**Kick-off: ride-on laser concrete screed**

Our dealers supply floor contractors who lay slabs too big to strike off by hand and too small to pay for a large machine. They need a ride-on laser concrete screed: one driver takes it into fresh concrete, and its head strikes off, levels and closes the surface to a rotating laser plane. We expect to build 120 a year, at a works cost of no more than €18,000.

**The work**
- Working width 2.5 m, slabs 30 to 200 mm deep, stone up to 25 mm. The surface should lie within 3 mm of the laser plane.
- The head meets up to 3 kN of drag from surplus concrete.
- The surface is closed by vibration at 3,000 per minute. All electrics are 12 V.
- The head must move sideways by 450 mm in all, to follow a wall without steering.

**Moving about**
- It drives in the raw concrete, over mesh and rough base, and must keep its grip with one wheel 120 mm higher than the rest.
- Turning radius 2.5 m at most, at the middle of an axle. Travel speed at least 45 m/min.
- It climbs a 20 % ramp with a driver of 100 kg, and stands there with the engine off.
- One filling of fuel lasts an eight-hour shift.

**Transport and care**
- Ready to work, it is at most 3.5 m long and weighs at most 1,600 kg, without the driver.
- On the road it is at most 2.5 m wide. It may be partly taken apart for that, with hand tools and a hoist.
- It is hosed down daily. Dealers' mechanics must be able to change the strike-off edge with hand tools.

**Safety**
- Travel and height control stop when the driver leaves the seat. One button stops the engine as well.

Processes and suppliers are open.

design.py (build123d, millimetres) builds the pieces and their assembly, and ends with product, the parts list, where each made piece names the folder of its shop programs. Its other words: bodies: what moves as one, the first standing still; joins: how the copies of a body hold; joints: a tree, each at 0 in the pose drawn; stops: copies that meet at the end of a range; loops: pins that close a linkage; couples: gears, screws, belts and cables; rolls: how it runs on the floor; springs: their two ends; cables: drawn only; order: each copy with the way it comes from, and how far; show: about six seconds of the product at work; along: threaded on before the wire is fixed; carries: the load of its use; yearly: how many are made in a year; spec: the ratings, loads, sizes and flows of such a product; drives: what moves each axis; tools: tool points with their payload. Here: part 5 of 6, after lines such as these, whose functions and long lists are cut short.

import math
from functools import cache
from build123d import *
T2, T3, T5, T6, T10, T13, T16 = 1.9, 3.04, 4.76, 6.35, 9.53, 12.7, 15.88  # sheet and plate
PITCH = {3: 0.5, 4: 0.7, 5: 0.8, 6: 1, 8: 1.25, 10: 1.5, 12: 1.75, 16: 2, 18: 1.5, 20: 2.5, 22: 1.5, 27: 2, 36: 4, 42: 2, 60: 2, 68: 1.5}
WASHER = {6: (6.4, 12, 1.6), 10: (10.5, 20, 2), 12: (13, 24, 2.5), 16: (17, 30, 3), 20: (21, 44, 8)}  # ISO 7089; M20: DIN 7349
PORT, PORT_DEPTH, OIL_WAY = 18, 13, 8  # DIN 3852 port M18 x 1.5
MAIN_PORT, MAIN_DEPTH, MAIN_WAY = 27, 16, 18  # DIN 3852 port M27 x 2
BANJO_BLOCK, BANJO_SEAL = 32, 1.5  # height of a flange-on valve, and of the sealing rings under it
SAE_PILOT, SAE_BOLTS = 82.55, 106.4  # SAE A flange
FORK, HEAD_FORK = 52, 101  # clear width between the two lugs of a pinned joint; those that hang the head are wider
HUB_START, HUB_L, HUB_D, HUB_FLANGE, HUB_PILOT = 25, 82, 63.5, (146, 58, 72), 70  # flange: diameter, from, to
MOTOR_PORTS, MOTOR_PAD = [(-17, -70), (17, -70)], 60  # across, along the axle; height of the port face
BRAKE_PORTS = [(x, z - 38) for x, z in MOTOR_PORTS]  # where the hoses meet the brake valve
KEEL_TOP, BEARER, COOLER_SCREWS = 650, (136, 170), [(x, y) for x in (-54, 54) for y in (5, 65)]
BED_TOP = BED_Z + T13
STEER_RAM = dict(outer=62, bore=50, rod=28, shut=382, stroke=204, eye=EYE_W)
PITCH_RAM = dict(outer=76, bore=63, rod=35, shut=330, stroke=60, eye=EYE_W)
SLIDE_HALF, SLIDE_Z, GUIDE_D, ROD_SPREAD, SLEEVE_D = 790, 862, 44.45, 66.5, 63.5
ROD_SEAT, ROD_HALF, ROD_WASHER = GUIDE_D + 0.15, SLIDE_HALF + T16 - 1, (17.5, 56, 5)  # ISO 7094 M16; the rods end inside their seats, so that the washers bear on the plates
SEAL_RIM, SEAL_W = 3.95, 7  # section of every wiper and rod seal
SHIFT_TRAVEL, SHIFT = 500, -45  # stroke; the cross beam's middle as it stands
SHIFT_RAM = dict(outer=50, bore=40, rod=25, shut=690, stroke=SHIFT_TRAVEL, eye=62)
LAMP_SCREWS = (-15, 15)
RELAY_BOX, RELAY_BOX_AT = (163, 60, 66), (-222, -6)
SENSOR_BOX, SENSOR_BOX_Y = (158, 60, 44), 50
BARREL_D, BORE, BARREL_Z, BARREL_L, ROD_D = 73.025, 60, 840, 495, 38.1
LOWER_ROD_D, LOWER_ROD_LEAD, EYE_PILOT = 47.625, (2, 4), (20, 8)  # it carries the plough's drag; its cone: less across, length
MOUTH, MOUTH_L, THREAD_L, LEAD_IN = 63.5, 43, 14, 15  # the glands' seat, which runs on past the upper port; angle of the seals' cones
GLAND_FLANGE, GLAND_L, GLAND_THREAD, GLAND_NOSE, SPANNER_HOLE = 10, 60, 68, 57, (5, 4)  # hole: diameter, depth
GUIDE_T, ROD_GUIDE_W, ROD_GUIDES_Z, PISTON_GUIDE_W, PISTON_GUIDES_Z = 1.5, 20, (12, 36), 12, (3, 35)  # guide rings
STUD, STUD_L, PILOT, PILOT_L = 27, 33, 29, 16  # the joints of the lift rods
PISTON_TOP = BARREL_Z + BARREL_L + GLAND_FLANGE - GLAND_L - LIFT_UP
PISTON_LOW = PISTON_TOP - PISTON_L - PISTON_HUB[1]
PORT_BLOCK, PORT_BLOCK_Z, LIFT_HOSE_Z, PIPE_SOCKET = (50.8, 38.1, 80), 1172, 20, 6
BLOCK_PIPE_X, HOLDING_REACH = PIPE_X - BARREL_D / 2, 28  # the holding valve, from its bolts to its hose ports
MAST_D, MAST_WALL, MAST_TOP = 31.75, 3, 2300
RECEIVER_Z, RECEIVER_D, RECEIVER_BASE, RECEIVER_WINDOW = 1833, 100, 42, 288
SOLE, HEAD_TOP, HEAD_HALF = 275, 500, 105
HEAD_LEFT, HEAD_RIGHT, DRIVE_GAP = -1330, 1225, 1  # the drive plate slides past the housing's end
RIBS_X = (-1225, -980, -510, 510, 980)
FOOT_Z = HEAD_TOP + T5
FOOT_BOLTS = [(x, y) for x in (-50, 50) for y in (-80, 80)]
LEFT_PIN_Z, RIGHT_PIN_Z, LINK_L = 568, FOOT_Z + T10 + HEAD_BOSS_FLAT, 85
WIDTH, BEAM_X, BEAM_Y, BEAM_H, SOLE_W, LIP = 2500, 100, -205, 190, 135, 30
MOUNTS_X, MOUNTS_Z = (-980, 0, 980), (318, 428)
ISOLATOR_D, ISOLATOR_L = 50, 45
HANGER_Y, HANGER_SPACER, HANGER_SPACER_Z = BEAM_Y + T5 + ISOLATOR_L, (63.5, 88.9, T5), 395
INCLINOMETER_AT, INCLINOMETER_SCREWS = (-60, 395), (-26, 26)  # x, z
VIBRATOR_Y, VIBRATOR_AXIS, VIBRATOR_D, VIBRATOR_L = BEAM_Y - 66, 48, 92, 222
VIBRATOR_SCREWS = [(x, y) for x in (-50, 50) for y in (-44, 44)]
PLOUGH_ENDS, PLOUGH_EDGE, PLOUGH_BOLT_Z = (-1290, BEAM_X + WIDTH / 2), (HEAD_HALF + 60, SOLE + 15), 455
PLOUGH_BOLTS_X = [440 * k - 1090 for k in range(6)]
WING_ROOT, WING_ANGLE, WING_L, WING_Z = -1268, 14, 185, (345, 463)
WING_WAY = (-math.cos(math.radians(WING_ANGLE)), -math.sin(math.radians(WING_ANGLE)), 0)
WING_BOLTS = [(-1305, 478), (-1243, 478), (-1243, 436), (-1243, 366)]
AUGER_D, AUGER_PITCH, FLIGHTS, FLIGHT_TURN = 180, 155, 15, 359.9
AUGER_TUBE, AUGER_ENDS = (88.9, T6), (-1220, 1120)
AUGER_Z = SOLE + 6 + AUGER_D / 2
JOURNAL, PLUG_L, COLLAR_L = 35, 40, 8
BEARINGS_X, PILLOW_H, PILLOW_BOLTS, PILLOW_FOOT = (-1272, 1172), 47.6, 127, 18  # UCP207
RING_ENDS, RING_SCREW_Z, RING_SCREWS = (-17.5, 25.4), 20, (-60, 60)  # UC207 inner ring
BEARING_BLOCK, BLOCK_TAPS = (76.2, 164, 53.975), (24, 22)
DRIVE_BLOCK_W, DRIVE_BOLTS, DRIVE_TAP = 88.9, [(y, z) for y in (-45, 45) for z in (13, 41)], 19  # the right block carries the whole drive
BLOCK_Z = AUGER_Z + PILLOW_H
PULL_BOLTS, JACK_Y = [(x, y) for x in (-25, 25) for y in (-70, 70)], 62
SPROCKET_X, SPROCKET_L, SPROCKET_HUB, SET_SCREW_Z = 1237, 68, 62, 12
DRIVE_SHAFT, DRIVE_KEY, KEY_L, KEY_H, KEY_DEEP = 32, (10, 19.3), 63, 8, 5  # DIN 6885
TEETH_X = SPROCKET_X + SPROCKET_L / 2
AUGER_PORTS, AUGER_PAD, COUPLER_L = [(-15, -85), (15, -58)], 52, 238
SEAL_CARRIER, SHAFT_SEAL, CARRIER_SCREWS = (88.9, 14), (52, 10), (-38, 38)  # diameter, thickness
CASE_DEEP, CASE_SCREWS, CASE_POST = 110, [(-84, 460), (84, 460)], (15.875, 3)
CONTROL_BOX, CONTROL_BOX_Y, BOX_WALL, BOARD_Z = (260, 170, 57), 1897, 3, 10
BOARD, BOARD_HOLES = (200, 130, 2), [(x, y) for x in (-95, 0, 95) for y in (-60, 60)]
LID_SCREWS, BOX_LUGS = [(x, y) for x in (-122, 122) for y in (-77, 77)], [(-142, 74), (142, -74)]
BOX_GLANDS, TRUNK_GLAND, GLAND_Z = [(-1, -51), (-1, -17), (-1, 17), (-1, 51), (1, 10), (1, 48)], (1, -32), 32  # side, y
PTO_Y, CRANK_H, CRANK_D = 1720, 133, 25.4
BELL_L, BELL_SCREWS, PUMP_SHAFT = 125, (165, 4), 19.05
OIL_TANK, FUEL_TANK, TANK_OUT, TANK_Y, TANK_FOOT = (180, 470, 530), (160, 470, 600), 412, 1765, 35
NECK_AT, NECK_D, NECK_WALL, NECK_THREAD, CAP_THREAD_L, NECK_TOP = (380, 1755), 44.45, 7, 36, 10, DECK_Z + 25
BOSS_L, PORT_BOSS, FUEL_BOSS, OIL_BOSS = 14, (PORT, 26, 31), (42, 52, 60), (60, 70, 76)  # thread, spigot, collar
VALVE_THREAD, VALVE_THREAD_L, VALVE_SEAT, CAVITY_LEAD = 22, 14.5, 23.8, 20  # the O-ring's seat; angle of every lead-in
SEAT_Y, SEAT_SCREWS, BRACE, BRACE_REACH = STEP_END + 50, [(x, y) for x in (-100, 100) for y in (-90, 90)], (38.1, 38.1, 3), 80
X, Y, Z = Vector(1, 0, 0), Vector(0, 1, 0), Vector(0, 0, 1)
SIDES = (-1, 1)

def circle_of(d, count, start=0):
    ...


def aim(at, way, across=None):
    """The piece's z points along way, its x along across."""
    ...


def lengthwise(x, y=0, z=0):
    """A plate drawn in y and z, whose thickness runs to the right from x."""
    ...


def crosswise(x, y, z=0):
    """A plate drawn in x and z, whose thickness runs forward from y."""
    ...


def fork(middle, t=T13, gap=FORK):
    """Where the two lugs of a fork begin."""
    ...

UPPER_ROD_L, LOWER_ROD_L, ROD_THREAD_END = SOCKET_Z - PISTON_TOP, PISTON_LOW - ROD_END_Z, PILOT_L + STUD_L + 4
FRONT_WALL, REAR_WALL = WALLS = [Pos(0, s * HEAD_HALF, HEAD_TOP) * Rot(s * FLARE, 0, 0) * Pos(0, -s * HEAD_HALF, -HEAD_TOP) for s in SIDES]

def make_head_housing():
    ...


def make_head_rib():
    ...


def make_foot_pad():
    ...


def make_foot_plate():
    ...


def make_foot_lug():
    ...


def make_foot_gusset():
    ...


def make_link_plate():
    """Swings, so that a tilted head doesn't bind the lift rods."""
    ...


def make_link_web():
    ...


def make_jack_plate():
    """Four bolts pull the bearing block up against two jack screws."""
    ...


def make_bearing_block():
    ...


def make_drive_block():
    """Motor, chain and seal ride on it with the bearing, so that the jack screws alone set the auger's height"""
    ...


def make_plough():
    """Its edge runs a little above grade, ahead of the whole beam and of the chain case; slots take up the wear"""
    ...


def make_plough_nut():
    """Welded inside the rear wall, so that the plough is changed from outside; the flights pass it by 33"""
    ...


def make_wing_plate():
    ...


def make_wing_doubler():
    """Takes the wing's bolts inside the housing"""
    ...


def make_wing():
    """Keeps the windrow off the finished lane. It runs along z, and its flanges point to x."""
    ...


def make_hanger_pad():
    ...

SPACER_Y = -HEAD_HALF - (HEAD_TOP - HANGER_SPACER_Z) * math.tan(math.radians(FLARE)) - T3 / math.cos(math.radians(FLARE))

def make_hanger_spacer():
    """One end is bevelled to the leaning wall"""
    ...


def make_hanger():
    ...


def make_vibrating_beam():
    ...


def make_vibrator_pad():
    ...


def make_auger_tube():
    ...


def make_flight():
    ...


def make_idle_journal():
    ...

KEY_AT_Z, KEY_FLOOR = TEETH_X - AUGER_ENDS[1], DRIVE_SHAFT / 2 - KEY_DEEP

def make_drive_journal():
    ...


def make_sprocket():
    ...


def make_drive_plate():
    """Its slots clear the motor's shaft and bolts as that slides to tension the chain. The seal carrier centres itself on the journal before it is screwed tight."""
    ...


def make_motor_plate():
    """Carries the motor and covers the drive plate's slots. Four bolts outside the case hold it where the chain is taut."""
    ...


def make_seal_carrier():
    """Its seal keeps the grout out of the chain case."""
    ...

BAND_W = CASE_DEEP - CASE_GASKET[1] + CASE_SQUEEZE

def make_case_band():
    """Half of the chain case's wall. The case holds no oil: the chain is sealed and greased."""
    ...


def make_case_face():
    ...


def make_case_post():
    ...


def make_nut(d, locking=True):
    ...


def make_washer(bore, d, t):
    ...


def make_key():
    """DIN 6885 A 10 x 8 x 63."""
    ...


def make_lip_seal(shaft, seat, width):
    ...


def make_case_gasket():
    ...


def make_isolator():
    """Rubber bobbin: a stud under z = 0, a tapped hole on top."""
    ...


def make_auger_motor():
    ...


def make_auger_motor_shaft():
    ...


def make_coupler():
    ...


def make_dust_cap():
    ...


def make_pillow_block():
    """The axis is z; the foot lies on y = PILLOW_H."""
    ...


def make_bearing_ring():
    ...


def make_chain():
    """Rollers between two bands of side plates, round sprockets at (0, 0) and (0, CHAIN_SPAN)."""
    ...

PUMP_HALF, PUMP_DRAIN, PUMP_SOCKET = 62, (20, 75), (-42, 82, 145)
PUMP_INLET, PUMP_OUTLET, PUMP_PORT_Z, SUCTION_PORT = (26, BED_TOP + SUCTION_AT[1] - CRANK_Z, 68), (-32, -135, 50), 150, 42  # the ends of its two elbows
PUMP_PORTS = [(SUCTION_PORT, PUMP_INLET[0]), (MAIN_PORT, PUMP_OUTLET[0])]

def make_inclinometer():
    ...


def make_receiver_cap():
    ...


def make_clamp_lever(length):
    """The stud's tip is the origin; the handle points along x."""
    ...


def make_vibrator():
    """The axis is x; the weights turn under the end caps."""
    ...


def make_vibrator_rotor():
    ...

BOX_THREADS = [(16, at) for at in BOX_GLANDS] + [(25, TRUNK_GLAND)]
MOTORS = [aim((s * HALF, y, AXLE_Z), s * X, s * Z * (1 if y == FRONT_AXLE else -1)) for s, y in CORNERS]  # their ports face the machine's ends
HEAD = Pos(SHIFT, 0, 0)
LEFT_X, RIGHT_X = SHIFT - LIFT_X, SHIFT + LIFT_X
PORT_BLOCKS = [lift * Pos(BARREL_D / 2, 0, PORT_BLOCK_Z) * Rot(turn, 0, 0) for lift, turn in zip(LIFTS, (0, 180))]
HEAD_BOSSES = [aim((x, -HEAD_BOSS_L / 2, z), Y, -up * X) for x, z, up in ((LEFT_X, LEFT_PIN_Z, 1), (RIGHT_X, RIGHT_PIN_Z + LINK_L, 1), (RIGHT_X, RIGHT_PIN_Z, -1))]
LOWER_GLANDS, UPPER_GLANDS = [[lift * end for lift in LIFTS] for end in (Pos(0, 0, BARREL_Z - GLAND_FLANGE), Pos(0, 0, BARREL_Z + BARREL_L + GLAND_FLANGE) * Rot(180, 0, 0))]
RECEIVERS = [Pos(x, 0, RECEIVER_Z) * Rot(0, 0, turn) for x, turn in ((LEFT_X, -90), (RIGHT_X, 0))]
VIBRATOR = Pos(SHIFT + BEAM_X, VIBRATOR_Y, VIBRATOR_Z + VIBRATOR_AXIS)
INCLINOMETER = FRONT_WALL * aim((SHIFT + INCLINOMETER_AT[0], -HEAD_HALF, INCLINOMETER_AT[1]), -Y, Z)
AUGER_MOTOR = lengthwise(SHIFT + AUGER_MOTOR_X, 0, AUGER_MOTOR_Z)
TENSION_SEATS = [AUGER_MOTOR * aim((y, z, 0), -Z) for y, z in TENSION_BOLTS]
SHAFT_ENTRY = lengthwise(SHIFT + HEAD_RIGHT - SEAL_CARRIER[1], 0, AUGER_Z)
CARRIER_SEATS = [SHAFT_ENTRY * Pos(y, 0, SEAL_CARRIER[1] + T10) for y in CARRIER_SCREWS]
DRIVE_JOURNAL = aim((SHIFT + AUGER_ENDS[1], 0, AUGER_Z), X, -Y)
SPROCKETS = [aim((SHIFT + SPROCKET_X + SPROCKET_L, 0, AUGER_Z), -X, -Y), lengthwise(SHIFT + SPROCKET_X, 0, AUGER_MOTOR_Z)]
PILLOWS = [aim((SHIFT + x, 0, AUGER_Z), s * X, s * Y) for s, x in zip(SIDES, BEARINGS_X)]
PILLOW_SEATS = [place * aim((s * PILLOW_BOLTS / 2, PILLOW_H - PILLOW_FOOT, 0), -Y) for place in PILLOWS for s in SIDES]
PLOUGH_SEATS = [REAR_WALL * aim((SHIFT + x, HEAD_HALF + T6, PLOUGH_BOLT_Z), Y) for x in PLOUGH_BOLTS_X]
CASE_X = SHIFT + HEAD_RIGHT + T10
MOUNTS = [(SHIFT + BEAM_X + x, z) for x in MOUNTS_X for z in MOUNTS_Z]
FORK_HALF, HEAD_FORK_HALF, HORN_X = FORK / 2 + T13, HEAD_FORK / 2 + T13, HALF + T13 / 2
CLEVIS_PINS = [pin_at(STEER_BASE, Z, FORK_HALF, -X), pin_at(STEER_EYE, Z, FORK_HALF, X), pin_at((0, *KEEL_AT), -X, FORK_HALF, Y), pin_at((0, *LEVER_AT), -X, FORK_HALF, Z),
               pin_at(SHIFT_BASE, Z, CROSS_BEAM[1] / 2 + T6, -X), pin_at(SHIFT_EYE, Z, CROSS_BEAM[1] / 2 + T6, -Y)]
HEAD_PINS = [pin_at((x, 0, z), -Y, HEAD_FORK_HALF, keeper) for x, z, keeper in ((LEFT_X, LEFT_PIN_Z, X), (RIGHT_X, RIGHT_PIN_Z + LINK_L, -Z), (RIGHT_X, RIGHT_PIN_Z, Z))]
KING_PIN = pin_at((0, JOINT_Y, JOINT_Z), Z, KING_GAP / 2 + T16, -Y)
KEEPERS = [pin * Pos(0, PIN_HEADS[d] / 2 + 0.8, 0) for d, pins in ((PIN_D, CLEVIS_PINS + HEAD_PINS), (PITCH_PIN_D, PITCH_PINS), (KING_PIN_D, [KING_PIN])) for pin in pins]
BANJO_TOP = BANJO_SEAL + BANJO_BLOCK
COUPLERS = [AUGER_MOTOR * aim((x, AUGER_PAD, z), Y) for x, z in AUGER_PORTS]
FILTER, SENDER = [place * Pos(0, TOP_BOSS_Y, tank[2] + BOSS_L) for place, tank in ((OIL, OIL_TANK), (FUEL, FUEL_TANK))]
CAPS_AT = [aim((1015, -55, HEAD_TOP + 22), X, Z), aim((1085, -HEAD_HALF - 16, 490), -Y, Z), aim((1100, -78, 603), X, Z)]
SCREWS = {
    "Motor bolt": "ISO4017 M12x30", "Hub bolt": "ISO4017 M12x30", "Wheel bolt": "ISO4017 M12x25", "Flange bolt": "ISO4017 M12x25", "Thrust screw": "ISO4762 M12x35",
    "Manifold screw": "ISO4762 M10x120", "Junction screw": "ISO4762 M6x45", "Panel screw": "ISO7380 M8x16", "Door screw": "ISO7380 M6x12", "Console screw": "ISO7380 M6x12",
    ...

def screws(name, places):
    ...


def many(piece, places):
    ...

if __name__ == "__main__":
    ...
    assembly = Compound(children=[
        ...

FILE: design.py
        *many(make_receiver_cap(), [place * Pos(0, 0, RECEIVER_BASE + RECEIVER_WINDOW) for place in RECEIVERS]),  # Receiver cap
        *many(make_clamp_lever(50), [place * aim((MAST_D / 2, 0, 18), X, -Y - Z * 0.7) for place in RECEIVERS]),  # Receiver lever

        HEAD * make_head_housing(),  # Head housing-1
        *many(make_head_rib(), [lengthwise(SHIFT + x - T6 / 2) for x in RIBS_X]),  # Head rib
        *many(make_foot_pad(), [Pos(x, 0, HEAD_TOP) for x in (LEFT_X, RIGHT_X)]),  # Foot pad
        *many(make_foot_plate(), [Pos(x, 0, FOOT_Z) for x in (LEFT_X, RIGHT_X)]),  # Foot plate
        *many(make_foot_lug(), [crosswise(LEFT_X, y + T13, LEFT_PIN_Z) for y in fork(0, T13, HEAD_FORK)]),  # Foot lug
        *many(make_foot_gusset(), [aim((LEFT_X - s * T6 / 2, s * HEAD_FORK_HALF, FOOT_Z + T10), s * X, s * Y) for s in SIDES]),  # Foot gusset
        *many(make_link_plate(), [crosswise(RIGHT_X, y + T13, RIGHT_PIN_Z) for y in fork(0, T13, HEAD_FORK)]),  # Link plate
        Pos(RIGHT_X, 0, RIGHT_PIN_Z + 34) * make_link_web(),  # Link web-1
        *screws("Foot bolt", [aim((at + x, y, HEAD_TOP - T5), -Z) for at in (LEFT_X, RIGHT_X) for x, y in FOOT_BOLTS]),  # Foot bolt
        *many(make_nut(12), [Pos(at + x, y, FOOT_Z + T10) for at in (LEFT_X, RIGHT_X) for x, y in FOOT_BOLTS]),  # Foot nut
        *many(make_jack_plate(), [HEAD * Pos(x, 0, HEAD_TOP) for x in BEARINGS_X]),  # Jack plate
        HEAD * Pos(BEARINGS_X[0], 0, BLOCK_Z) * make_bearing_block(),  # Bearing block-1
        HEAD * Pos(BEARINGS_X[1], 0, BLOCK_Z) * make_drive_block(),  # Drive block-1
        *screws("Pull bolt", [HEAD * Pos(at + x, y, HEAD_TOP + T10) for at in BEARINGS_X for x, y in PULL_BOLTS]),  # Pull bolt
        *screws("Jack screw", [HEAD * Pos(x, s * JACK_Y, BLOCK_Z + BEARING_BLOCK[2] + 80) for x in BEARINGS_X for s in SIDES]),  # Jack screw
        *many(make_nut(12, False), [HEAD * Pos(x, s * JACK_Y, HEAD_TOP + T10) for x in BEARINGS_X for s in SIDES]),  # Jack nut
        *many(make_pillow_block(), PILLOWS),  # Pillow block
        *many(make_bearing_ring(), PILLOWS),  # Bearing ring
        *screws("Bearing screw", [place * Rot(0, 0, turn) * aim((0, 0.01 - JOURNAL / 2 - 8, RING_SCREW_Z), -Y) for place in PILLOWS for turn in RING_SCREWS]),  # Bearing screw
        *many(make_washer(*WASHER[12]), PILLOW_SEATS),  # Pillow washer
        *screws("Pillow bolt", [seat * Pos(0, 0, WASHER[12][2]) for seat in PILLOW_SEATS]),  # Pillow bolt
        lengthwise(SHIFT + AUGER_ENDS[0], 0, AUGER_Z) * make_auger_tube(),  # Auger tube-1
        *many(make_flight(), [lengthwise(SHIFT + AUGER_ENDS[0] + 7.5 + AUGER_PITCH * k, 0, AUGER_Z) for k in range(FLIGHTS)]),  # Flight
        aim((SHIFT + AUGER_ENDS[0], 0, AUGER_Z), -X) * make_idle_journal(),  # Idle journal-1
        DRIVE_JOURNAL * make_drive_journal(),  # Drive journal-1
        DRIVE_JOURNAL * Pos(KEY_FLOOR, 0, KEY_AT_Z) * make_key(),  # Key-1
        *many(make_sprocket(), SPROCKETS),  # Sprocket
        *screws("Sprocket screw", [place * aim((0, DRIVE_SHAFT / 2 - 0.01 + 16, SET_SCREW_Z), Y) for place in SPROCKETS]),  # Sprocket screw
        lengthwise(SHIFT + TEETH_X, 0, AUGER_Z) * make_chain(),  # Chain-1
        lengthwise(SHIFT + HEAD_RIGHT) * make_drive_plate(),  # Drive plate-1
        *screws("Drive bolt", [lengthwise(CASE_X, y, BLOCK_Z + z) for y, z in DRIVE_BOLTS]),  # Drive bolt
        SHAFT_ENTRY * make_seal_carrier(),  # Seal carrier-1
        SHAFT_ENTRY * Pos(0, 0, SEAL_CARRIER[1] - SHAFT_SEAL[1] - 1) * make_lip_seal(JOURNAL, *SHAFT_SEAL),  # Shaft seal-1
        *many(make_washer(*WASHER[6]), CARRIER_SEATS),  # Carrier washer
        *screws("Carrier screw", [seat * Pos(0, 0, WASHER[6][2]) for seat in CARRIER_SEATS]),  # Carrier screw
        AUGER_MOTOR * make_motor_plate(),  # Motor plate-1
        AUGER_MOTOR * make_auger_motor(),  # Auger motor-1
        AUGER_MOTOR * make_auger_motor_shaft(),  # Auger motor shaft-1
        *screws("Auger motor bolt", [AUGER_MOTOR * Pos(s * SAE_BOLTS / 2, 0, T10) for s in SIDES]),  # Auger motor bolt
        *many(make_washer(*WASHER[10]), TENSION_SEATS),  # Tension washer
        *screws("Tension bolt", [seat * Pos(0, 0, WASHER[10][2]) for seat in TENSION_SEATS]),  # Tension bolt
        *many(make_coupler(), COUPLERS),  # Quick coupler
        *many(make_dust_cap(), CAPS_AT),  # Dust cap
        lengthwise(CASE_X) * make_case_gasket(),  # Case gasket-1
        *many(make_case_band(), [aim((CASE_X + CASE_DEEP - BAND_W / 2, 0, 0), s * X, s * Y) for s in SIDES]),  # Case band
        lengthwise(CASE_X + CASE_DEEP) * make_case_face(),  # Case face-1
        *many(make_case_post(), [lengthwise(CASE_X, y, z) for y, z in CASE_SCREWS]),  # Case post
        *screws("Case screw", [lengthwise(CASE_X + CASE_DEEP + T2, y, z) for y, z in CASE_SCREWS]),  # Case screw
        HEAD * make_plough(),  # Plough-1
        *many(make_washer(*WASHER[10]), PLOUGH_SEATS),  # Plough washer
        *screws("Plough bolt", [seat * Pos(0, 0, WASHER[10][2]) for seat in PLOUGH_SEATS]),  # Plough bolt
        *many(make_plough_nut(), [REAR_WALL * crosswise(SHIFT + x, HEAD_HALF - T5, PLOUGH_BOLT_Z) for x in PLOUGH_BOLTS_X]),  # Plough nut
        FRONT_WALL * crosswise(SHIFT, -HEAD_HALF) * make_wing_plate(),  # Wing plate-1
        FRONT_WALL * aim((SHIFT + WING_ROOT, -HEAD_HALF - T5, 0), WING_WAY, Z.cross(Vector(WING_WAY))) * Pos(-T3, 0, 0) * make_wing(),  # Wing-1
        FRONT_WALL * crosswise(SHIFT, T5 + T10 - HEAD_HALF) * make_wing_doubler(),  # Wing doubler-1
        *screws("Wing bolt", [FRONT_WALL * crosswise(SHIFT + x, -HEAD_HALF - T5, z) for x, z in WING_BOLTS]),  # Wing bolt
        INCLINOMETER * make_inclinometer(),  # Head inclinometer-1
        *screws("Box screw", [INCLINOMETER * Pos(x, 0, 5) for x in INCLINOMETER_SCREWS]),  # Box screw
        *many(make_hanger_pad(), [FRONT_WALL * crosswise(SHIFT + BEAM_X + x, -HEAD_HALF) for x in MOUNTS_X]),  # Hanger pad
        *many(make_hanger_spacer(), [crosswise(SHIFT + BEAM_X + x, SPACER_Y, HANGER_SPACER_Z) for x in MOUNTS_X]),  # Hanger spacer
        *many(make_hanger(), [crosswise(SHIFT + BEAM_X + x, HANGER_Y + T13) for x in MOUNTS_X]),  # Hanger
        *many(make_isolator(), [crosswise(x, HANGER_Y, z) for x, z in MOUNTS]),  # Isolator
        HEAD * Pos(BEAM_X, 0, 0) * make_vibrating_beam(),  # Vibrating beam-1
        *many(make_washer(*WASHER[10]), [crosswise(x, BEAM_Y, z) for x, z in MOUNTS]),  # Beam washer
        *screws("Beam bolt", [crosswise(x, BEAM_Y - WASHER[10][2], z) for x, z in MOUNTS]),  # Beam bolt
        Pos(SHIFT + BEAM_X, VIBRATOR_Y, SOLE + T5) * make_vibrator_pad(),  # Vibrator pad-1
        VIBRATOR * make_vibrator(),  # Vibrator-1
        VIBRATOR * make_vibrator_rotor(),  # Vibrator rotor-1
        *screws("Vibrator screw", [VIBRATOR * Pos(x, y, 12 - VIBRATOR_AXIS) for x, y in VIBRATOR_SCREWS]),  # Vibrator screw
    ])


# ---- Pieces
S235, S355, DARK, WHITE, BLACK, ZINC = "mild steel S235", "structural steel S355", "#2b2d30 paint", "#e9ecef paint", "#17181a paint", "zinc steel"
MADE = {
    (S355, DARK): "Front floor, Front side, Bulkhead, Keel, Cooler bearer, Pin keeper, Steering anchor, Valve shelf, King plate, Pitch boss, Knuckle, Roll shaft, Steering arm, Roll housing, Roll flange, Thrust plate, Roll stop, Stop block, Back plate, Engine bed, Battery stop, Hub, "
                  "Back beam, Slide end, Rod stay, Pitch lug, Pitch lever, Shift lug, Carriage, Slide sleeve, Cross beam, Beam cap, Carriage plate, Carriage rib, Sensor shelf, Lamp bracket, Clamp half, Cheek, "
                  "Foot plate, Foot lug, Head boss, Link plate, Link web, Foot gusset, Bearing block, Drive block, Drive plate, Seal carrier, Auger tube, Flight, Idle journal",
    ("steel C45", DARK): "Drive journal",
    (S235, DARK): "Rear wall, Step gusset, Footplate, Footrest, Step tube, Seat post, Seat brace, Seat plate, Oil tank shell, Oil tank top, Fuel tank shell, Fuel tank top, Heat shield, "
                  "Oil boss, Fuel boss, Port boss, Oil neck, Fuel neck, Battery clamp, Case band, Case face, Case post",
    (S355, "#b9bdc2 paint"): "Front plate, Wheel disc, Rim, Motor plate",
    (S355, "#6b6e72 paint"): "Jack plate",
    (S235, WHITE): "Front cover, Cover side, Hood nose, Hood lid, Lid skirt, Tower, Hood strip, Service door, Door cheek, Deck, Console, Console side, "
                   "Head housing, Head rib, Foot pad, Plough nut, Wing plate, Wing doubler, Wing, Hanger pad, Hanger spacer, Hanger, Vibrating beam, Vibrator pad",
    ("wear steel 450 HB", WHITE): "Plough",
    (S355, BLACK): "Lift barrel, Port block, Long rod eye, Short rod eye, Mast socket",
    (S235, BLACK): "Lower pipe, Upper pipe, Link pipe, Handle",
    ("alloy steel 42CrMo4", ZINC): "Clevis pin, Head pin, Pitch pin, King pin",
    ("steel C45", "blackened steel"): "Sprocket, Piston",
    ("ductile iron", "blackened steel"): "Lower gland, Upper gland",
    ("alloy steel 42CrMo4", "chrome"): "Guide rod, Upper rod, Lower rod",
    ("phosphor bronze", "bronze"): "Eye bush, Pitch bush, King bush, Roll bush, Slide bush",
    ("aluminium 6061-T6", "aluminium"): "Manifold",
    ("aluminium 6061-T6", BLACK): "Mast",
    ("FR4", "green"): "Controller board"}
PIECES = {name: {"folder": name.lower().replace(" ", "_"), "material": material, "finish": finish} for (material, finish), names in MADE.items() for name in names.split(", ")}
DRY = ("Jack screw", "Clamp bolt", "Foot bolt")  # these have lock nuts
PIECES |= {name: {"bought": standard + ", with thread lock" * (name not in DRY)} for name, standard in SCREWS.items()}
PIECES["Jack screw"]["finish"] = "blackened steel"
PIECES |= {name: {"bought": standard} for name, standard in {
    "King nut": "ISO7040 M20", "Pitch nut": "ISO7040 M20", "Clevis nut": "ISO7040 M16", "Head nut": "ISO7040 M16", "Clamp nut": "ISO7040 M12", "Foot nut": "ISO7040 M12", "Jack nut": "ISO4032 M12",
    "Clevis washer": "ISO7089 M16", "Head washer": "ISO7089 M16", "Carrier washer": "ISO7089 M6", "Tension washer": "ISO7089 M10", "Pillow washer": "ISO7089 M12", "Beam washer": "ISO7089 M10", "Plough washer": "ISO7089 M10",
    "Door nut": "CLINCH M6", "Console nut": "CLINCH M5", "O-ring": "ORING 58x3", "Cable gland": "GLAND M16"}.items()}


def thread(d, at, way, length, male=False, pitch=None):
    return {"male": male, "d": d, "pitch": pitch or PITCH[d], "from": list(at), "to": list(Vector(at) + way * length)}


def buy(name, what, material, finish, grams, *threads):
    PIECES[name] = {"bought": what, "material": material, "finish": finish, "grams": grams} | ({"threads": list(threads)} if threads else {})


O = (0, 0, 0)
PORT_STUD, MAIN_STUD, CARTRIDGE_STUD = thread(PORT, O, -Z, PORT_DEPTH - 2, True), thread(MAIN_PORT, O, -Z, MAIN_DEPTH - 3, True), thread(VALVE_THREAD, O, -Z, PORT_DEPTH - 2, True)
OIL_STUD, FUEL_STUD = thread(OIL_BOSS[0], O, -Z, BOSS_L, True), thread(FUEL_BOSS[0], O, -Z, BOSS_L, True)
STEEL, ALLOY, PLASTIC, BLUE = "steel", "aluminium", "PA6-GF30", "#1f55b0 paint"
PIECES["Lift barrel"]["threads"] = [thread(GLAND_THREAD, O, Z, THREAD_L), thread(GLAND_THREAD, Z * BARREL_L, -Z, THREAD_L)]
for name, tank_size in (("Oil neck", OIL_TANK), ("Fuel neck", FUEL_TANK)):
    PIECES[name]["threads"] = [thread(NECK_THREAD, Z * (NECK_TOP - BED_TOP - tank_size[2] + T3), -Z, CAP_THREAD_L + 2)]
for name in ("Lower gland", "Upper gland"):
    PIECES[name]["threads"] = [thread(GLAND_THREAD, Z * (GLAND_FLANGE + 3), Z, THREAD_L - 3, True)]
for name, z, way in (("Upper rod", 0, Z), ("Upper rod", UPPER_ROD_L, -Z), ("Lower rod", LOWER_ROD_L, -Z)):
    PIECES[name].setdefault("threads", []).append(thread(STUD, Z * z + way * PILOT_L, way, ROD_THREAD_END - PILOT_L))
for name, z, way in (("Piston", 0, -Z), ("Piston", PISTON_TOP - PISTON_LOW, Z), ("Mast socket", 0, -Z)):
    PIECES[name].setdefault("threads", []).append(thread(STUD, Z * z + way * (PILOT_L + 3.5), way, STUD_L - 4, True))

WHEEL_MOTOR = "orbital hydraulic wheel motor 315 cm3, 500 N m, tapered roller bearings, 32 keyed shaft, spring-applied brake 600 N m with its release port in the valve pad"
AUGER_DRIVE = "orbital hydraulic motor 125 cm3, 200 N m, SAE A flange, 32 keyed shaft"
PETROL_ENGINE = "petrol engine, V-twin motor of 20 hp at 3600 rpm, electric start, 12 V 26 A charging coil"
PISTON_PUMP = "variable axial piston pump 16 cm3, SAE A flange, CAN pressure control 20 to 160 bar at 12 V 15 W, torque limit 36 N m"
RECEIVER, VIBRATION_MOTOR, WORK_LAMP = "360 degree laser receiver, CAN, 10 to 30 V 3 W, position sensor of the lift", "vibration motor 12 V 90 W, 3000 rpm, 500 N", "LED work lamp 12 V 18 W"
buy("Wheel motor", WHEEL_MOTOR, "cast iron", BLACK, 15000, *[thread(12, (x, y, 0), -Z, 21) for x, y in circle_of(SAE_BOLTS, 4, 45)], *[thread(PORT, (x, MOTOR_PAD, z), -Y, PORT_DEPTH) for x, z in MOTOR_PORTS])
buy("Brake valve", "flange-on dual counterbalance valve with brake shuttle, 210 bar, 20 L/min", STEEL, ZINC, 1000, *[thread(PORT, (x, BANJO_TOP, z), -Y, PORT_DEPTH) for x, z in BRAKE_PORTS])
buy("Holding valve", "flange-on dual counterbalance valve, leak-free, 210 bar, 10 L/min", STEEL, BLACK, 720, *[thread(PORT, (HOLDING_REACH, BANJO_TOP - BANJO_BLOCK / 2, s * LIFT_HOSE_Z), -X, PORT_DEPTH) for s in SIDES])
buy("Banjo bolt", "hollow bolt M18 x 1.5 with seal", STEEL, ZINC, 85, thread(PORT, -Z * BANJO_TOP, -Z, PORT_DEPTH - 2, True))
buy("Wheel shaft", WHEEL_MOTOR, STEEL, STEEL, 1400, thread(12, (0, 0, HUB_START + HUB_L - 2), -Z, 28))
buy("Auger motor", AUGER_DRIVE, "cast iron", BLUE, 5900, *[thread(12, (s * SAE_BOLTS / 2, 0, 0), -Z, 16) for s in SIDES], *[thread(PORT, (x, AUGER_PAD, z), -Y, PORT_DEPTH) for x, z in AUGER_PORTS])
buy("Auger motor shaft", AUGER_DRIVE, STEEL, STEEL, 600)
for name, ram, grams, rod_grams in (("Steering", STEER_RAM, 3900, 2400), ("Pitch", PITCH_RAM, 5900, 2200), ("Shift", SHIFT_RAM, 4400, 2900)):
    what = f"double-acting hydraulic cylinder, bore {ram['bore']}, rod {ram['rod']}, stroke {ram['stroke']}, 160 bar" + ", with dual counterbalance valve" * (ram is PITCH_RAM)
    buy(f"{name} cylinder", what, STEEL, BLACK, grams)
    buy(f"{name} rod", what, STEEL, "chrome", rod_grams)
buy("Engine", PETROL_ENGINE, ALLOY, ALLOY, 38000, *[thread(8, (x, 0, z), -Y, 18) for x, z in circle_of(*BELL_SCREWS, 45)])
buy("Engine shroud", PETROL_ENGINE, PLASTIC, "black plastic", 3500)
buy("Muffler", PETROL_ENGINE, STEEL, "blackened steel", 5400)
buy("Tail pipe", "exhaust tail pipe for 38, with clamp", "stainless steel 304", "stainless steel", 220)
buy("Crankshaft", PETROL_ENGINE, STEEL, STEEL, 650)
buy("Pump", PISTON_PUMP, "cast iron", BLACK, 11500, thread(PORT, (PUMP_DRAIN[0], PUMP_HALF, PUMP_DRAIN[1]), -Y, PORT_DEPTH), *[thread(d, (x, -PUMP_HALF, PUMP_PORT_Z), Y, MAIN_DEPTH) for d, x in PUMP_PORTS])
for name, bore, grams, (d, x) in zip(("Suction hose elbow", "Pressure hose elbow"), (32, 19), (600, 400), PUMP_PORTS):
    buy(name, f"swept swivel hose elbow M{d} x 2, DN{bore}", STEEL, ZINC, grams, thread(d, (x, -PUMP_HALF, PUMP_PORT_Z), Y, MAIN_DEPTH - 3, True))
buy("Pump shaft", PISTON_PUMP, STEEL, STEEL, 190)
buy("Coupling", "jaw coupling size 28, keyed bores 25.4 and 19.05", STEEL, "blackened steel", 1400, *[thread(8, (0, 28, z), -Y, 28 - d / 2) for d, z in ((CRANK_D, 42), (PUMP_SHAFT, 100))])
buy("Bell housing", "bell housing 125 long, SAE A flange", ALLOY, ALLOY, 1550, *[thread(10, (s * SAE_BOLTS / 2, 0, BELL_L), -Z, 20) for s in SIDES])
buy("Tyre", "solid knobbed tyre 690 x 90, press-on, bonded to a steel band", "rubber NR", "black rubber", 12000)
buy("Pillow block", "pillow block bearing UCP207, triple-lip seals", "cast iron", DARK, 1300)
buy("Bearing ring", "pillow block bearing UCP207, triple-lip seals", STEEL, STEEL, 290, *[thread(8, Z * RING_SCREW_Z - way * 23.47, way, 6) for way in (Y.rotate(Axis.Z, turn) for turn in RING_SCREWS)])
buy("Chain", "roller chain 16B-1, 25.4 mm pitch, 30 links, sealed and greased", STEEL, "blackened steel", 2050)
buy("Key", "parallel key DIN 6885 A 10 x 8 x 63", STEEL, STEEL, 38)
buy("Rod washer", "large washer ISO 7094 17.5 x 56 x 5", STEEL, ZINC, 87)
for name in ("King washer", "Pitch washer"):
    buy(name, "heavy washer DIN 7349 21 x 44 x 8", STEEL, ZINC, 74)
buy("Hub washer", "large washer ISO 7094 13.5 x 44 x 4", STEEL, ZINC, 43)
for name, rod in (("Slide", GUIDE_D), ("Lower", LOWER_ROD_D), ("Upper", ROD_D)):
    buy(f"{name} wiper", f"rod wiper {rod} x {rod + 2 * SEAL_RIM:g} x {SEAL_W}", "TPU", "black rubber", 5)
for name, rod in (("Lower", LOWER_ROD_D), ("Upper", ROD_D)):
    buy(f"{name} rod seal", f"U-cup rod seal {rod} x {rod + 2 * SEAL_RIM:g} x {SEAL_W}", "TPU", "blue rubber", 5)
    buy(f"{name} guide ring", f"split guide band {rod} x {rod + 2 * GUIDE_T:g} x {ROD_GUIDE_W}, fabric-reinforced", "phenolic laminate", "#7a5a32 plastic", 5)
buy("Piston seal", "piston seal 60 x 49 x 4.2, polyurethane on an NBR ring", "TPU", "blue rubber", 5)
buy("Piston guide ring", "split guide band 57 x 60 x 12, fabric-reinforced", "phenolic laminate", "#7a5a32 plastic", 4)
for name in ("Lower guide ring", "Upper guide ring", "Piston guide ring"):  # thin and split, they spring into their grooves
    PIECES[name]["flexible"] = True
buy("Pin seal", "sealing ring 20 x 26 x 4", "rubber NBR", "black rubber", 2)
buy("Shaft seal", "cassette seal 35 x 52 x 10", "rubber NBR", "black rubber", 35)
buy("Case gasket", "self-adhesive closed-cell CR foam strip 10 x 8, cut to length", "foam", "black rubber", 12)
buy("Console seal", "self-adhesive sealing strip 8 x 8, cut to length", "rubber EPDM", "black rubber", 45)
buy("Hood knob", "star knob M8 x 12 with collar", STEEL, "black plastic", 35, thread(8, O, -Z, 12, True))
buy("Bellows", "rod bellows 47 x 75, stretches to 430", "rubber NBR", "black rubber", 115)
buy("Rod clip", "worm-drive hose clip 40-60 x 9", STEEL, "blackened steel", 19)
buy("Gland clip", "worm-drive hose clip 60-80 x 9", STEEL, "blackened steel", 23)
for name in ("Isolator", "Engine mount"):  # rubber between two steel ends, which carry the threads
    buy(name, "rubber bobbin mount 50 x 45, M10 stud and M10 hole", STEEL, "black rubber", 190, thread(10, O, -Z, 12, True), thread(10, (0, 0, ISOLATOR_L), -Z, 17))
buy("Mast plug", "tube plug for 31.75 x 3", "LDPE", "black plastic", 9)
buy("Grease nipple", "grease nipple DIN 71412 A M8", STEEL, ZINC, 4, thread(8, O, -Z, 5.5, True))
buy("Battery mat", "battery mat for the 36 Ah case, 3 thick", "rubber NBR", "black rubber", 90)
buy("Loom grommet", "grommet for a 26 hole", "rubber EPDM", "black rubber", 7)
buy("Deck grommet", "grommet for a 50 hole", "rubber NBR", "black rubber", 10)
for name in ("Left window trim", "Right window trim", "Bulkhead trim", "Nose trim"):
    buy(name, "grommet strip, cut to length", "rubber EPDM", "black rubber", 35)
buy("Hose end", "straight hose fitting M18 x 1.5, DN8, crimped", STEEL, ZINC, 105, PORT_STUD)
buy("Hose elbow", "swivel elbow hose fitting M18 x 1.5, DN8, crimped", STEEL, ZINC, 150, PORT_STUD)
buy("Hose tee", "swivel double hose fitting M18 x 1.5, DN8, crimped", STEEL, ZINC, 250, PORT_STUD)
buy("Quick coupler", "quick coupler ISO 7241-A 1/2 with hose fitting", STEEL, ZINC, 700, PORT_STUD)
buy("Dust cap", "dust cap for a 1/2 coupler", "PVC", "#b3202a plastic", 22)
buy("Port plug", "port plug M18 x 1.5 with seal", STEEL, ZINC, 48, PORT_STUD)
buy("Drain plug", "magnetic drain plug M18 x 1.5 with seal", STEEL, ZINC, 48, PORT_STUD)
buy("Wide hose end", "straight hose fitting M18 x 1.5, DN12, crimped", STEEL, ZINC, 140, PORT_STUD)
buy("Gallery plug", "port plug M27 x 2 with seal", STEEL, ZINC, 110, MAIN_STUD)
buy("Pipe union", "flareless union SAE J514, M27 x 2 stud, for 3/4 inch (19.05) tube", STEEL, ZINC, 230, MAIN_STUD)
buy("Supply tee", "swivel tee M27 x 2, with a flareless union SAE J514 for 3/4 inch (19.05) tube and a crimped DN19 tail", STEEL, ZINC, 450, MAIN_STUD)
buy("Return elbow", "swivel elbow hose fitting M27 x 2, DN19, crimped", STEEL, ZINC, 350, MAIN_STUD)
buy("Relief valve", "relief cartridge 175 bar, 32 L/min", STEEL, ZINC, 220, CARTRIDGE_STUD)
buy("Steering relief", "flange-on relief valve 110 bar, 10 L/min, from one way into the other", STEEL, ZINC, 500)
for name, spool in (("Valve", "closed centre, 8 L/min"), ("Lift valve", "A and B vented in neutral, 5 L/min"), ("Motor valve", "A and B vented in neutral, 32 L/min")):
    buy(name, f"4/3 proportional cartridge valve, pressure-compensated, {spool}, two coils 12 V 1.2 A", STEEL, "black plastic", 850, CARTRIDGE_STUD)
buy("Pressure sensor", "CAN pressure and temperature sensor M18 x 1.5, 250 bar, 12 V 0.3 W", "stainless steel 304", "stainless steel", 110, PORT_STUD)
buy("Oil cooler", "oil cooler 430 x 200, 5 kW at 40 K, with bypass, thermostat and two fans 12 V 48 W", ALLOY, BLACK, 6200, *[thread(8, (x, y, 0), Z, 14) for x, y in COOLER_SCREWS])
buy("Return filter", "tank-top return filter 10 um, 80 L/min, M60 x 2", ALLOY, ALLOY, 1500, OIL_STUD)
buy("Suction strainer", "suction strainer M60 x 2, 90 L/min, with a tail for hose of 32 bore", STEEL, ZINC, 900, OIL_STUD)
buy("Fuel valve", "solenoid fuel shut-off valve M42 x 2 with strainer, shut without current, 12 V 6 W", "brass", "brass", 450, FUEL_STUD)
buy("Fuel sender", "fuel level sender M42 x 2", "stainless steel 304", "stainless steel", 300, FUEL_STUD)
buy("Filler cap", "vented filler cap M36 x 4", PLASTIC, "black plastic", 90, thread(NECK_THREAD, O, -Z, CAP_THREAD_L, True))
buy("Dipstick cap", "vented filler cap M36 x 4 with a steel dipstick", PLASTIC, "black plastic", 180, thread(NECK_THREAD, O, -Z, CAP_THREAD_L, True))
buy("Battery", "starter battery 12 V 36 Ah, lead-acid", "PP", "black plastic", 10500)
buy("Plus terminal", "covered battery clamp with a stud for the starter and a 50 A fuse for the main rail", "brass", "#b3202a plastic", 130)
buy("Minus terminal", "covered battery clamp", "brass", "black plastic", 100)
buy("Seat", "low-back seat with presence switch, four M8", "PP", "black plastic", 4200, *[thread(8, (x, y, 0), Z, 18) for x, y in SEAT_SCREWS])
buy("Junction box", "valve junction box IP67, 17 keyed sockets", PLASTIC, "black plastic", 380)
buy("Head inclinometer", "CAN inclinometer IP69K, gyro-stabilised, 12 V 1 W", ALLOY, WHITE, 120)
buy("Trunk gland", "cable gland M25 x 1.5", "PA6", "black plastic", 22, thread(25, O, -Z, 8, True, 1.5))
for name, what, size, finish, grams in (("Relay box", "relay box IP67 for vibrator and lamp, 12 V 30 A", RELAY_BOX, "#a9adb0 paint", 750), ("Tilt sensor box", "inclinometer with receiver sockets, CAN, 12 V 1 W", SENSOR_BOX, "#8b8d94 paint", 560)):
    buy(name, what, ALLOY, finish, grams, *[thread(16, (s * size[0] / 2, 0, size[2] / 2 - 4), -s * X, 9, pitch=1.5) for s in SIDES])
PIECES["Relay box"]["threads"].append(thread(16, (0, -RELAY_BOX[1] / 2, RELAY_BOX[2] / 3), Y, 9, pitch=1.5))
buy("Connector", "keyed circular connector M16, socket and plug, IP67, 15 A", "zinc", "chrome", 90, thread(16, O, -Z, 8, True, 1.5))
buy("Work lamp", WORK_LAMP, ALLOY, BLACK, 450, *[thread(6, (x, 0, 0), Z, 14) for x in LAMP_SCREWS])
buy("Lamp glass", WORK_LAMP, "glass", "#c9c9c2 plastic", 150)

buy("Receiver base", RECEIVER, ALLOY, "#a9adb0 paint", 700, thread(8, (56, 0, 18), -X, 40))
buy("Receiver window", RECEIVER, "PC", "#8e1020 plastic", 1100)
buy("Receiver cap", RECEIVER, ALLOY, "#a9adb0 paint", 200)
for name, length in (("Mast lever", 16), ("Receiver lever", 50)):
    buy(name, f"adjustable clamping lever M8 x {length}", STEEL, "black plastic", 90, thread(8, O, Z, length, True))
buy("Vibrator", VIBRATION_MOTOR, ALLOY, "#d8421f paint", 3200)
buy("Vibrator rotor", VIBRATION_MOTOR, STEEL, STEEL, 950)
buy("Control box", "die-cast enclosure 260 x 170 x 60, IP66", ALLOY, "#a9adb0 paint", 950, *[thread(3, (x, y, BOARD_Z), -Z, 8) for x, y in BOARD_HOLES],
    *[thread(4, (x, y, CONTROL_BOX[2]), -Z, 12) for x, y in LID_SCREWS], *[thread(d, (s * CONTROL_BOX[0] / 2, y, GLAND_Z), -s * X, 2 * BOX_WALL, pitch=1.5) for d, (s, y) in BOX_THREADS])
buy("Control box lid", "gasketed lid for the 260 x 170 enclosure", ALLOY, "#a9adb0 paint", 355)
buy("Fuse box", "fuse box with 12 V 40 A main relay, fuses 15, 15, 10 and 5 A", PLASTIC, "black plastic", 220)
buy("Display", "CAN display 7 inch with voltmeter, 12 V 5 W", PLASTIC, "black plastic", 650)
buy("Joystick", "two-axis CAN joystick, spring return, 12 V 1 W", PLASTIC, "black plastic", 300)
for name, what, finish in (("Stop button", "latching emergency stop button 22 mm, 10 A", "#c0281e plastic"), ("Key switch", "ignition key switch 22 mm, 15 A", "chrome"), ("Selector switch", "selector switch 22 mm, 6 A", "black plastic")):
    buy(name, what, PLASTIC, finish, 60, thread(22, O, -Z, 18, True))
for name, what in (("Throttle control", "vernier throttle control with friction lock"), ("Choke control", "twist-lock choke control")):  # knob, conduit and wire are one unit
    buy(name, f"{what}, 22 mm panel mount, with its push-pull cable", STEEL, "black plastic", 260, thread(22, O, -Z, 18, True))
buy("Switch nut", "panel nut M22 x 1.5", PLASTIC, "black plastic", 4, thread(22, O, Z, 6))


# ---- Bodies, joins and order of assembly
# Frames, head and auger are MIG-welded; tanks, covers and oil pipes are TIG-welded. Each weldment is painted before anything is fitted to it.
# The bulkhead with its king plates, each front side with its boss, and the carriages are bored or faced as weldments of their own, which the mill takes.
# The carrier is too long for it: its ends, stay and pitch lugs are bored singly, and welded on ground mandrels.
FRONT, REAR, KNUCKLE_BODY, CARRIER, CROSS, HEAD_BODY, AUGER = "front body", "rear body", "knuckle", "carrier", "cross beam", "head", "auger"
WHEEL_NAMES = ["front left wheel", "front right wheel", "rear left wheel", "rear right wheel"]
ROD_BODIES = ["left rod", "right rod"]
BODIES, JOINS = {FRONT: []}, []


def on(body, name, first=1, last=0, **joins):
    """The copies first to last of a piece ride on that body, and are joined to the copies named."""
    copies = [f"{name}-{k}" for k in range(first, max(first, last) + 1)]
    BODIES.setdefault(body, []).extend(copies)
    JOINS.extend([copy, other, how] for how, others in joins.items() for other in others.split(", ") for copy in copies)
    return copies


def put(copies, way=None, travel=60):
    return [{"put": copies} | ({"from": list(way), "travel": travel} if way else {})]


def group(name, steps, way, travel):
    return [{"group": name, "steps": steps}] + put([f"@{name}"], way, travel)


def each(count, steps):
    return [step for k in range(1, count + 1) for step in steps(k)]


def axis_of(place):
    return Plane(place).z_dir


def pin_up(body, name, k, place):
    way = axis_of(place)
    return put(on(body, f"{name} pin", k), way, 190 if name in ("King", "Head") else 150) + put(on(body, f"{name} washer", k), -way, 40) + put(on(body, f"{name} nut", k), -way, 32)


def keeper(body, k, lug):
    return put(on(body, "Pin keeper", k, weld=lug), axis_of(KEEPERS[k - 1]), 20)


def head_pin(body, k):
    return pin_up(body, "Head", k, HEAD_PINS[k - 1])


def head_bushes(body, k):
    seat = f"Head boss-{k}"
    return (each(2, lambda j: put(on(body, "Eye bush", 2 * k - 2 + j, press=seat), Y * SIDES[j - 1], 100) + put(on(body, "Pin seal", 2 * k - 2 + j, press=seat), Y * SIDES[j - 1], 60))
            + put(on(body, "Grease nipple", 8 + k), Plane(HEAD_BOSSES[k - 1]).x_dir, 60))


def opened(copies):
    return [{"put": [copy], "in_place": "opened"} for copy in copies]


def clevis(body, k):
    return pin_up(body, "Clevis", k, CLEVIS_PINS[k - 1])


def side(k):
    """Odd copies are on the left, even ones on the right."""
    return X * SIDES[(k - 1) % 2]


def front_frame():
    def wall(k):
        steps = put(on(FRONT, "Front side", k, weld="Front floor-1, Bulkhead-1")) + put(on(FRONT, "Pitch boss", k, weld=f"Front side-{k}"), side(k))
        return group(f"front side {k}", steps, side(k), 60)

    bulkhead = put(on(FRONT, "Bulkhead", weld="Front floor-1")) + put(on(FRONT, "King plate", 1, 2, weld="Bulkhead-1"), Y) + keeper(FRONT, 12, "King plate-2")
    return (put(on(FRONT, "Front floor")) + group("bulkhead", bulkhead, Y, 60)
            + put(on(FRONT, "Keel", 1, 2, weld="Front floor-1, Bulkhead-1"), Z, 450) + keeper(FRONT, 3, "Keel-1") + each(2, wall)
            + each(2, lambda k: put(on(FRONT, "Steering anchor", k, weld="Front side-1, Keel-1"), -Y, 480)) + keeper(FRONT, 1, "Steering anchor-2")
            + put(on(FRONT, "Valve shelf", weld="Front side-1, Front side-2, Bulkhead-1"), Z, 420) + put(on(FRONT, "Cooler bearer", weld="Keel-1, Keel-2"), Z, 250)
            + put(on(FRONT, "Front plate", weld="Front floor-1, Front side-1, Front side-2"), -Y, 130)
            + each(2, lambda k: put(on(FRONT, "Pitch bush", k, press=f"Pitch boss-{k}"), side(k)))
            + put(on(FRONT, "Loom grommet", snap="Front plate-1") + on(FRONT, "Left window trim", snap="Front plate-1") + on(FRONT, "Right window trim", snap="Front plate-1"), -Y, 110)
            + put(on(FRONT, "Bulkhead trim", snap="Bulkhead-1"), -Y, 30))


def wheel_motor(body, k):
    first = 2 * ((k - 1) // 2) + 1
    fittings = on(body, "Hose elbow", first, first + 1) if k % 2 else on(body, "Hose tee", first, first + 1)
    out = Plane(MOTORS[k - 1]).y_dir
    motor = (put(on(body, "Wheel motor", k) + on(WHEEL_NAMES[k - 1], "Wheel shaft", k)) + put(on(body, "Brake valve", k), out, 20)
             + put(on(body, "Banjo bolt", 2 * k - 1, 2 * k), out, 50) + put(fittings, out, 20))
    way_in = [list(side(k) * -115), list(Z * (600 if body == FRONT else -200))]
    return [{"group": f"wheel motor {k}", "steps": motor}, {"put": [f"@wheel motor {k}"], "path": way_in}] + put(on(body, "Motor bolt", 4 * k - 3, 4 * k), side(k), 110)


def centre_joint():
    knuckle = (put(on(KNUCKLE_BODY, "Knuckle")) + put(on(KNUCKLE_BODY, "Roll shaft", weld="Knuckle-1"), Y, 30) + put(on(KNUCKLE_BODY, "Steering arm", 1, 2, weld="Knuckle-1"), -X)
               + keeper(KNUCKLE_BODY, 2, "Steering arm-2")
               + each(2, lambda k: put(on(KNUCKLE_BODY, "Roll stop", k, weld="Knuckle-1"), side(k)))
               + put(on(KNUCKLE_BODY, "King bush", 1, press="Knuckle-1"), -Z) + put(on(KNUCKLE_BODY, "King bush", 2, press="Knuckle-1"), Z) + put(on(KNUCKLE_BODY, "Grease nipple", 1), -Y, 20))
    return (put(on("steering barrel", "Steering cylinder") + on("steering rod", "Steering rod"), Y, 580) + clevis(FRONT, 1)
            + group("knuckle", knuckle, Y, 130) + pin_up(FRONT, "King", 1, KING_PIN) + clevis(KNUCKLE_BODY, 2))


def rear_frame():
    housing = (put(on(REAR, "Roll housing")) + put(on(REAR, "Roll flange", weld="Roll housing-1"), -Y)
               + put(on(REAR, "Roll bush", 1, press="Roll housing-1"), -Y, 70) + put(on(REAR, "Roll bush", 2, press="Roll housing-1"), Y, 70))
    return (put(on(REAR, "Rear wall"))
            + put(on(REAR, "Engine bed", weld="Rear wall-1"), Z, 160)
            + put(on(REAR, "Back plate", weld="Rear wall-1, Engine bed-1"), Y)
            + put(on(REAR, "Stop block", 1, 2, weld="Rear wall-1"), -Y)
            + put(on(REAR, "Battery stop", 1, 2, weld="Engine bed-1"), Z, 150)
            + put(on(REAR, "Step gusset", 1, 2, weld="Back plate-1"), Y)
            + put(on(REAR, "Step tube", weld="Step gusset-1, Step gusset-2"), Y, 80)
            + put(on(REAR, "Footplate", weld="Step gusset-1, Step gusset-2"), Z, 280) + put(on(REAR, "Footrest", weld="Step gusset-1, Step gusset-2"), Z, 110)
            + put(on(REAR, "Seat post", weld="Step tube-1"), Z, 220)
            + put(on(REAR, "Seat plate", weld="Seat post-1"), Z)
            + put(on(REAR, "Seat brace", weld="Seat post-1, Seat plate-1"), X, 460)
            + put(on(REAR, "Nose trim", snap="Rear wall-1"), -Y, 90)
            + group("roll housing", housing, -Y, 180) + put(on(REAR, "Flange bolt", 1, 6), -Y) + put(on(REAR, "Grease nipple", 2), -Z, 80)
            + wheel_motor(REAR, 3) + wheel_motor(REAR, 4))


def tank(k):
    kind, inward = ("Oil", "Fuel")[k - 1], -side(k)
    top, (upper, lower) = f"{kind} tank top-1", [("Return filter", "Suction strainer"), ("Fuel sender", "Fuel valve")][k - 1]
    steps = (put(on(REAR, f"{kind} tank shell")) + put(on(REAR, f"{kind} tank top", weld=f"{kind} tank shell-1"), inward, 200)
             + put(on(REAR, f"{kind} boss", 1, weld=top) + on(REAR, f"{kind} neck", weld=top), Z) + put(on(REAR, f"{kind} boss", 2, weld=top), inward)
             + (put(on(REAR, "Heat shield", weld=top), inward) if k == 2 else
                put(on(REAR, "Port boss", weld=top), inward) + put(on(REAR, "Port boss", 2, weld=top), -Z) + put(on(REAR, "Hose end", 20), inward, 20) + put(on(REAR, "Drain plug"), -Z, 20))
             + put(on(REAR, upper), Z, 470) + put(on(REAR, lower), inward, 180))
    return group(f"tank {k}", steps, Z, 500) + put(on(REAR, "Bed screw", 4 * k - 3, 4 * k), Z)


def engine_bay():
    power = (put(on(REAR, "Engine") + on(REAR, "Engine shroud") + on(REAR, "Muffler") + on("crank", "Crankshaft"))
             + put(on("crank", "Coupling"), Y, 170) + put(on(REAR, "Bell housing"), Y, 190) + put(on(REAR, "Bell screw", 1, 4), Y)
             + put(on(REAR, "Pump") + on("crank", "Pump shaft"), Y, 110) + put(on(REAR, "Pump screw", 1, 2), Y, 35)
             + put(on("crank", "Coupling screw", 1, 2), Z, 60) + put(on(REAR, "Hose end", 19), Z) + put(on(REAR, "Suction hose elbow") + on(REAR, "Pressure hose elbow"), -Z, 20))
    return (put(on(REAR, "Battery mat"), Z, 150) + put(on(REAR, "Battery"), Z, 150) + put(on(REAR, "Battery clamp", 1, 2), Z, 230) + put(on(REAR, "Bed screw", 9, 10), Z)
            + put(on(REAR, "Plus terminal", clamp="Battery-1") + on(REAR, "Minus terminal", clamp="Battery-1"), Z)
            + put(on(REAR, "Engine mount", 1, 4), Z) + each(2, tank) + group("power pack", power, Z, 800) + put(on(REAR, "Engine bolt", 1, 4), Z, 30))


def valve_bank():
    left = (put(on(FRONT, "Manifold", 1)) + put(on(FRONT, "Valve", 1) + on(FRONT, "Lift valve", 1, 3) + on(FRONT, "Relief valve", 1), Z, 90) + put(on(FRONT, "Hose end", 1, 8), -Y, 20)
            + put(on(FRONT, "Port plug", 1, 4) + on(FRONT, "Steering relief"), Y, 20) + put(on(FRONT, "Banjo bolt", 13, 14), Y, 50) + put(on(FRONT, "Gallery plug", 1, 2), -X, 20) + put(on(FRONT, "Pipe union", 1, 2), X, 20))
    right = (put(on(FRONT, "Manifold", 2)) + put(on(FRONT, "Valve", 2) + on(FRONT, "Motor valve", 1, 3) + on(FRONT, "Relief valve", 2), Z, 90)
             + put(on(FRONT, "Pressure sensor", 1, 2) + on(FRONT, "Hose end", 9, 12) + on(FRONT, "Wide hose end", 1, 2), -Y, 20) + put(on(FRONT, "Pressure sensor", 3, 6) + on(FRONT, "Hose end", 13, 14), Y, 20)
             + put(on(FRONT, "Gallery plug", 3) + on(FRONT, "Return elbow"), X, 60) + put(on(FRONT, "Supply tee") + on(FRONT, "Pipe union", 3), -X, 20))
    # The unions' nuts close their cutting rings round the pipes.
    pipes = put(on(FRONT, "Link pipe", 1, crimp="Pipe union-1, Supply tee-1") + on(FRONT, "Link pipe", 2, crimp="Pipe union-2, Pipe union-3"), X, 30)
    return group("valve bank", left + pipes + group("right manifold", right, X, 30), Z, 420) + put(on(FRONT, "Manifold screw", 1, 4), Z, 230)


def carriage(k):
    def lining(j):
        seat = f"Slide sleeve-{(j + 1) // 2}"
        return put(on(CROSS, "Slide bush", j, press=seat), side(j), 70) + put(on(CROSS, "Slide wiper", j, press=seat), side(j), 20)

    steps = (put(on(CROSS, "Carriage", k)) + put(on(CROSS, "Slide sleeve", 2 * k - 1, 2 * k, weld=f"Carriage-{k}"), Y) + each(4, lambda j: lining(4 * k - 4 + j))
             + each(2, lambda j: put(on(CROSS, "Grease nipple", 2 * k + j), Z * SIDES[j - 1], 20)))
    return group(f"carriage {k}", steps, -Y, 100)


def carrier():
    return (put(on(CARRIER, "Back beam"))
            + each(2, lambda k: put(on(CARRIER, "Slide end", k, weld="Back beam-1"), side(k))) + put(on(CARRIER, "Rod stay", weld="Back beam-1"), -Y, 220)
            + put(on(CARRIER, "Pitch lug", 1, 4, weld="Back beam-1") + on(CARRIER, "Pitch lever", 1, 2, weld="Back beam-1"), Y, 120)
            + put(on(CARRIER, "Shift lug", 1, 2, weld="Slide end-1"), -Y, 130)
            + keeper(CARRIER, 4, "Pitch lever-1") + keeper(CARRIER, 5, "Shift lug-2") + keeper(CARRIER, 10, "Pitch lug-1") + keeper(CARRIER, 11, "Pitch lug-4")
            + put(on("shift barrel", "Shift cylinder") + on("shift rod", "Shift rod"), -Y, 150) + clevis(CARRIER, 5)
            + each(2, carriage) + put(on(CARRIER, "Guide rod", 1, 2, clamp="Slide end-1, Rod stay-1, Slide end-2"), X, 2 * ROD_HALF + 20) + put(on(CARRIER, "Pinch screw", 1, 6), -Y)
            + each(2, lambda k: put(on(CARRIER, "Rod washer", 2 * k - 1, 2 * k), side(k)) + put(on(CARRIER, "Rod bolt", 2 * k - 1, 2 * k), side(k))))


def cross_beam():
    return (put(on(CROSS, "Cross beam"))
            + each(2, lambda k: put(on(CROSS, "Beam cap", k, weld="Cross beam-1"), side(k)) + put(on(CROSS, "Clamp half", k, weld=f"Beam cap-{k}"), side(k))
                   + put(on(CROSS, "Carriage plate", k, weld="Cross beam-1"), Y) + put(on(CROSS, "Carriage rib", 2 * k - 1, 2 * k, weld=f"Cross beam-1, Carriage plate-{k}"), -Y, 100))
            + put(on(CROSS, "Shift lug", 3, 4, weld="Cross beam-1"), Y, 80) + keeper(CROSS, 6, "Shift lug-4")
            + put(on(CROSS, "Lamp bracket", weld="Cross beam-1") + on(CROSS, "Sensor shelf", weld="Carriage plate-1"), Z, 150)
            + put(on(CROSS, "Work lamp") + on(CROSS, "Lamp glass"), -Y, 80) + put(on(CROSS, "Lamp screw", 1, 2), Y, 30)
            + group("relay box", put(on(CROSS, "Relay box")) + put(on(CROSS, "Connector", 1), -X, 20) + put(on(CROSS, "Connector", 2), X, 20) + put(on(CROSS, "Cable gland", 7), -Y, 20), -Y, 100)
            + put(on(CROSS, "Tilt sensor box"), Z, 80) + put(on(CROSS, "Box screw", 5, 8), Z, 150) + put(on(CROSS, "Connector", 3), -X, 20) + put(on(CROSS, "Connector", 4), X, 20))
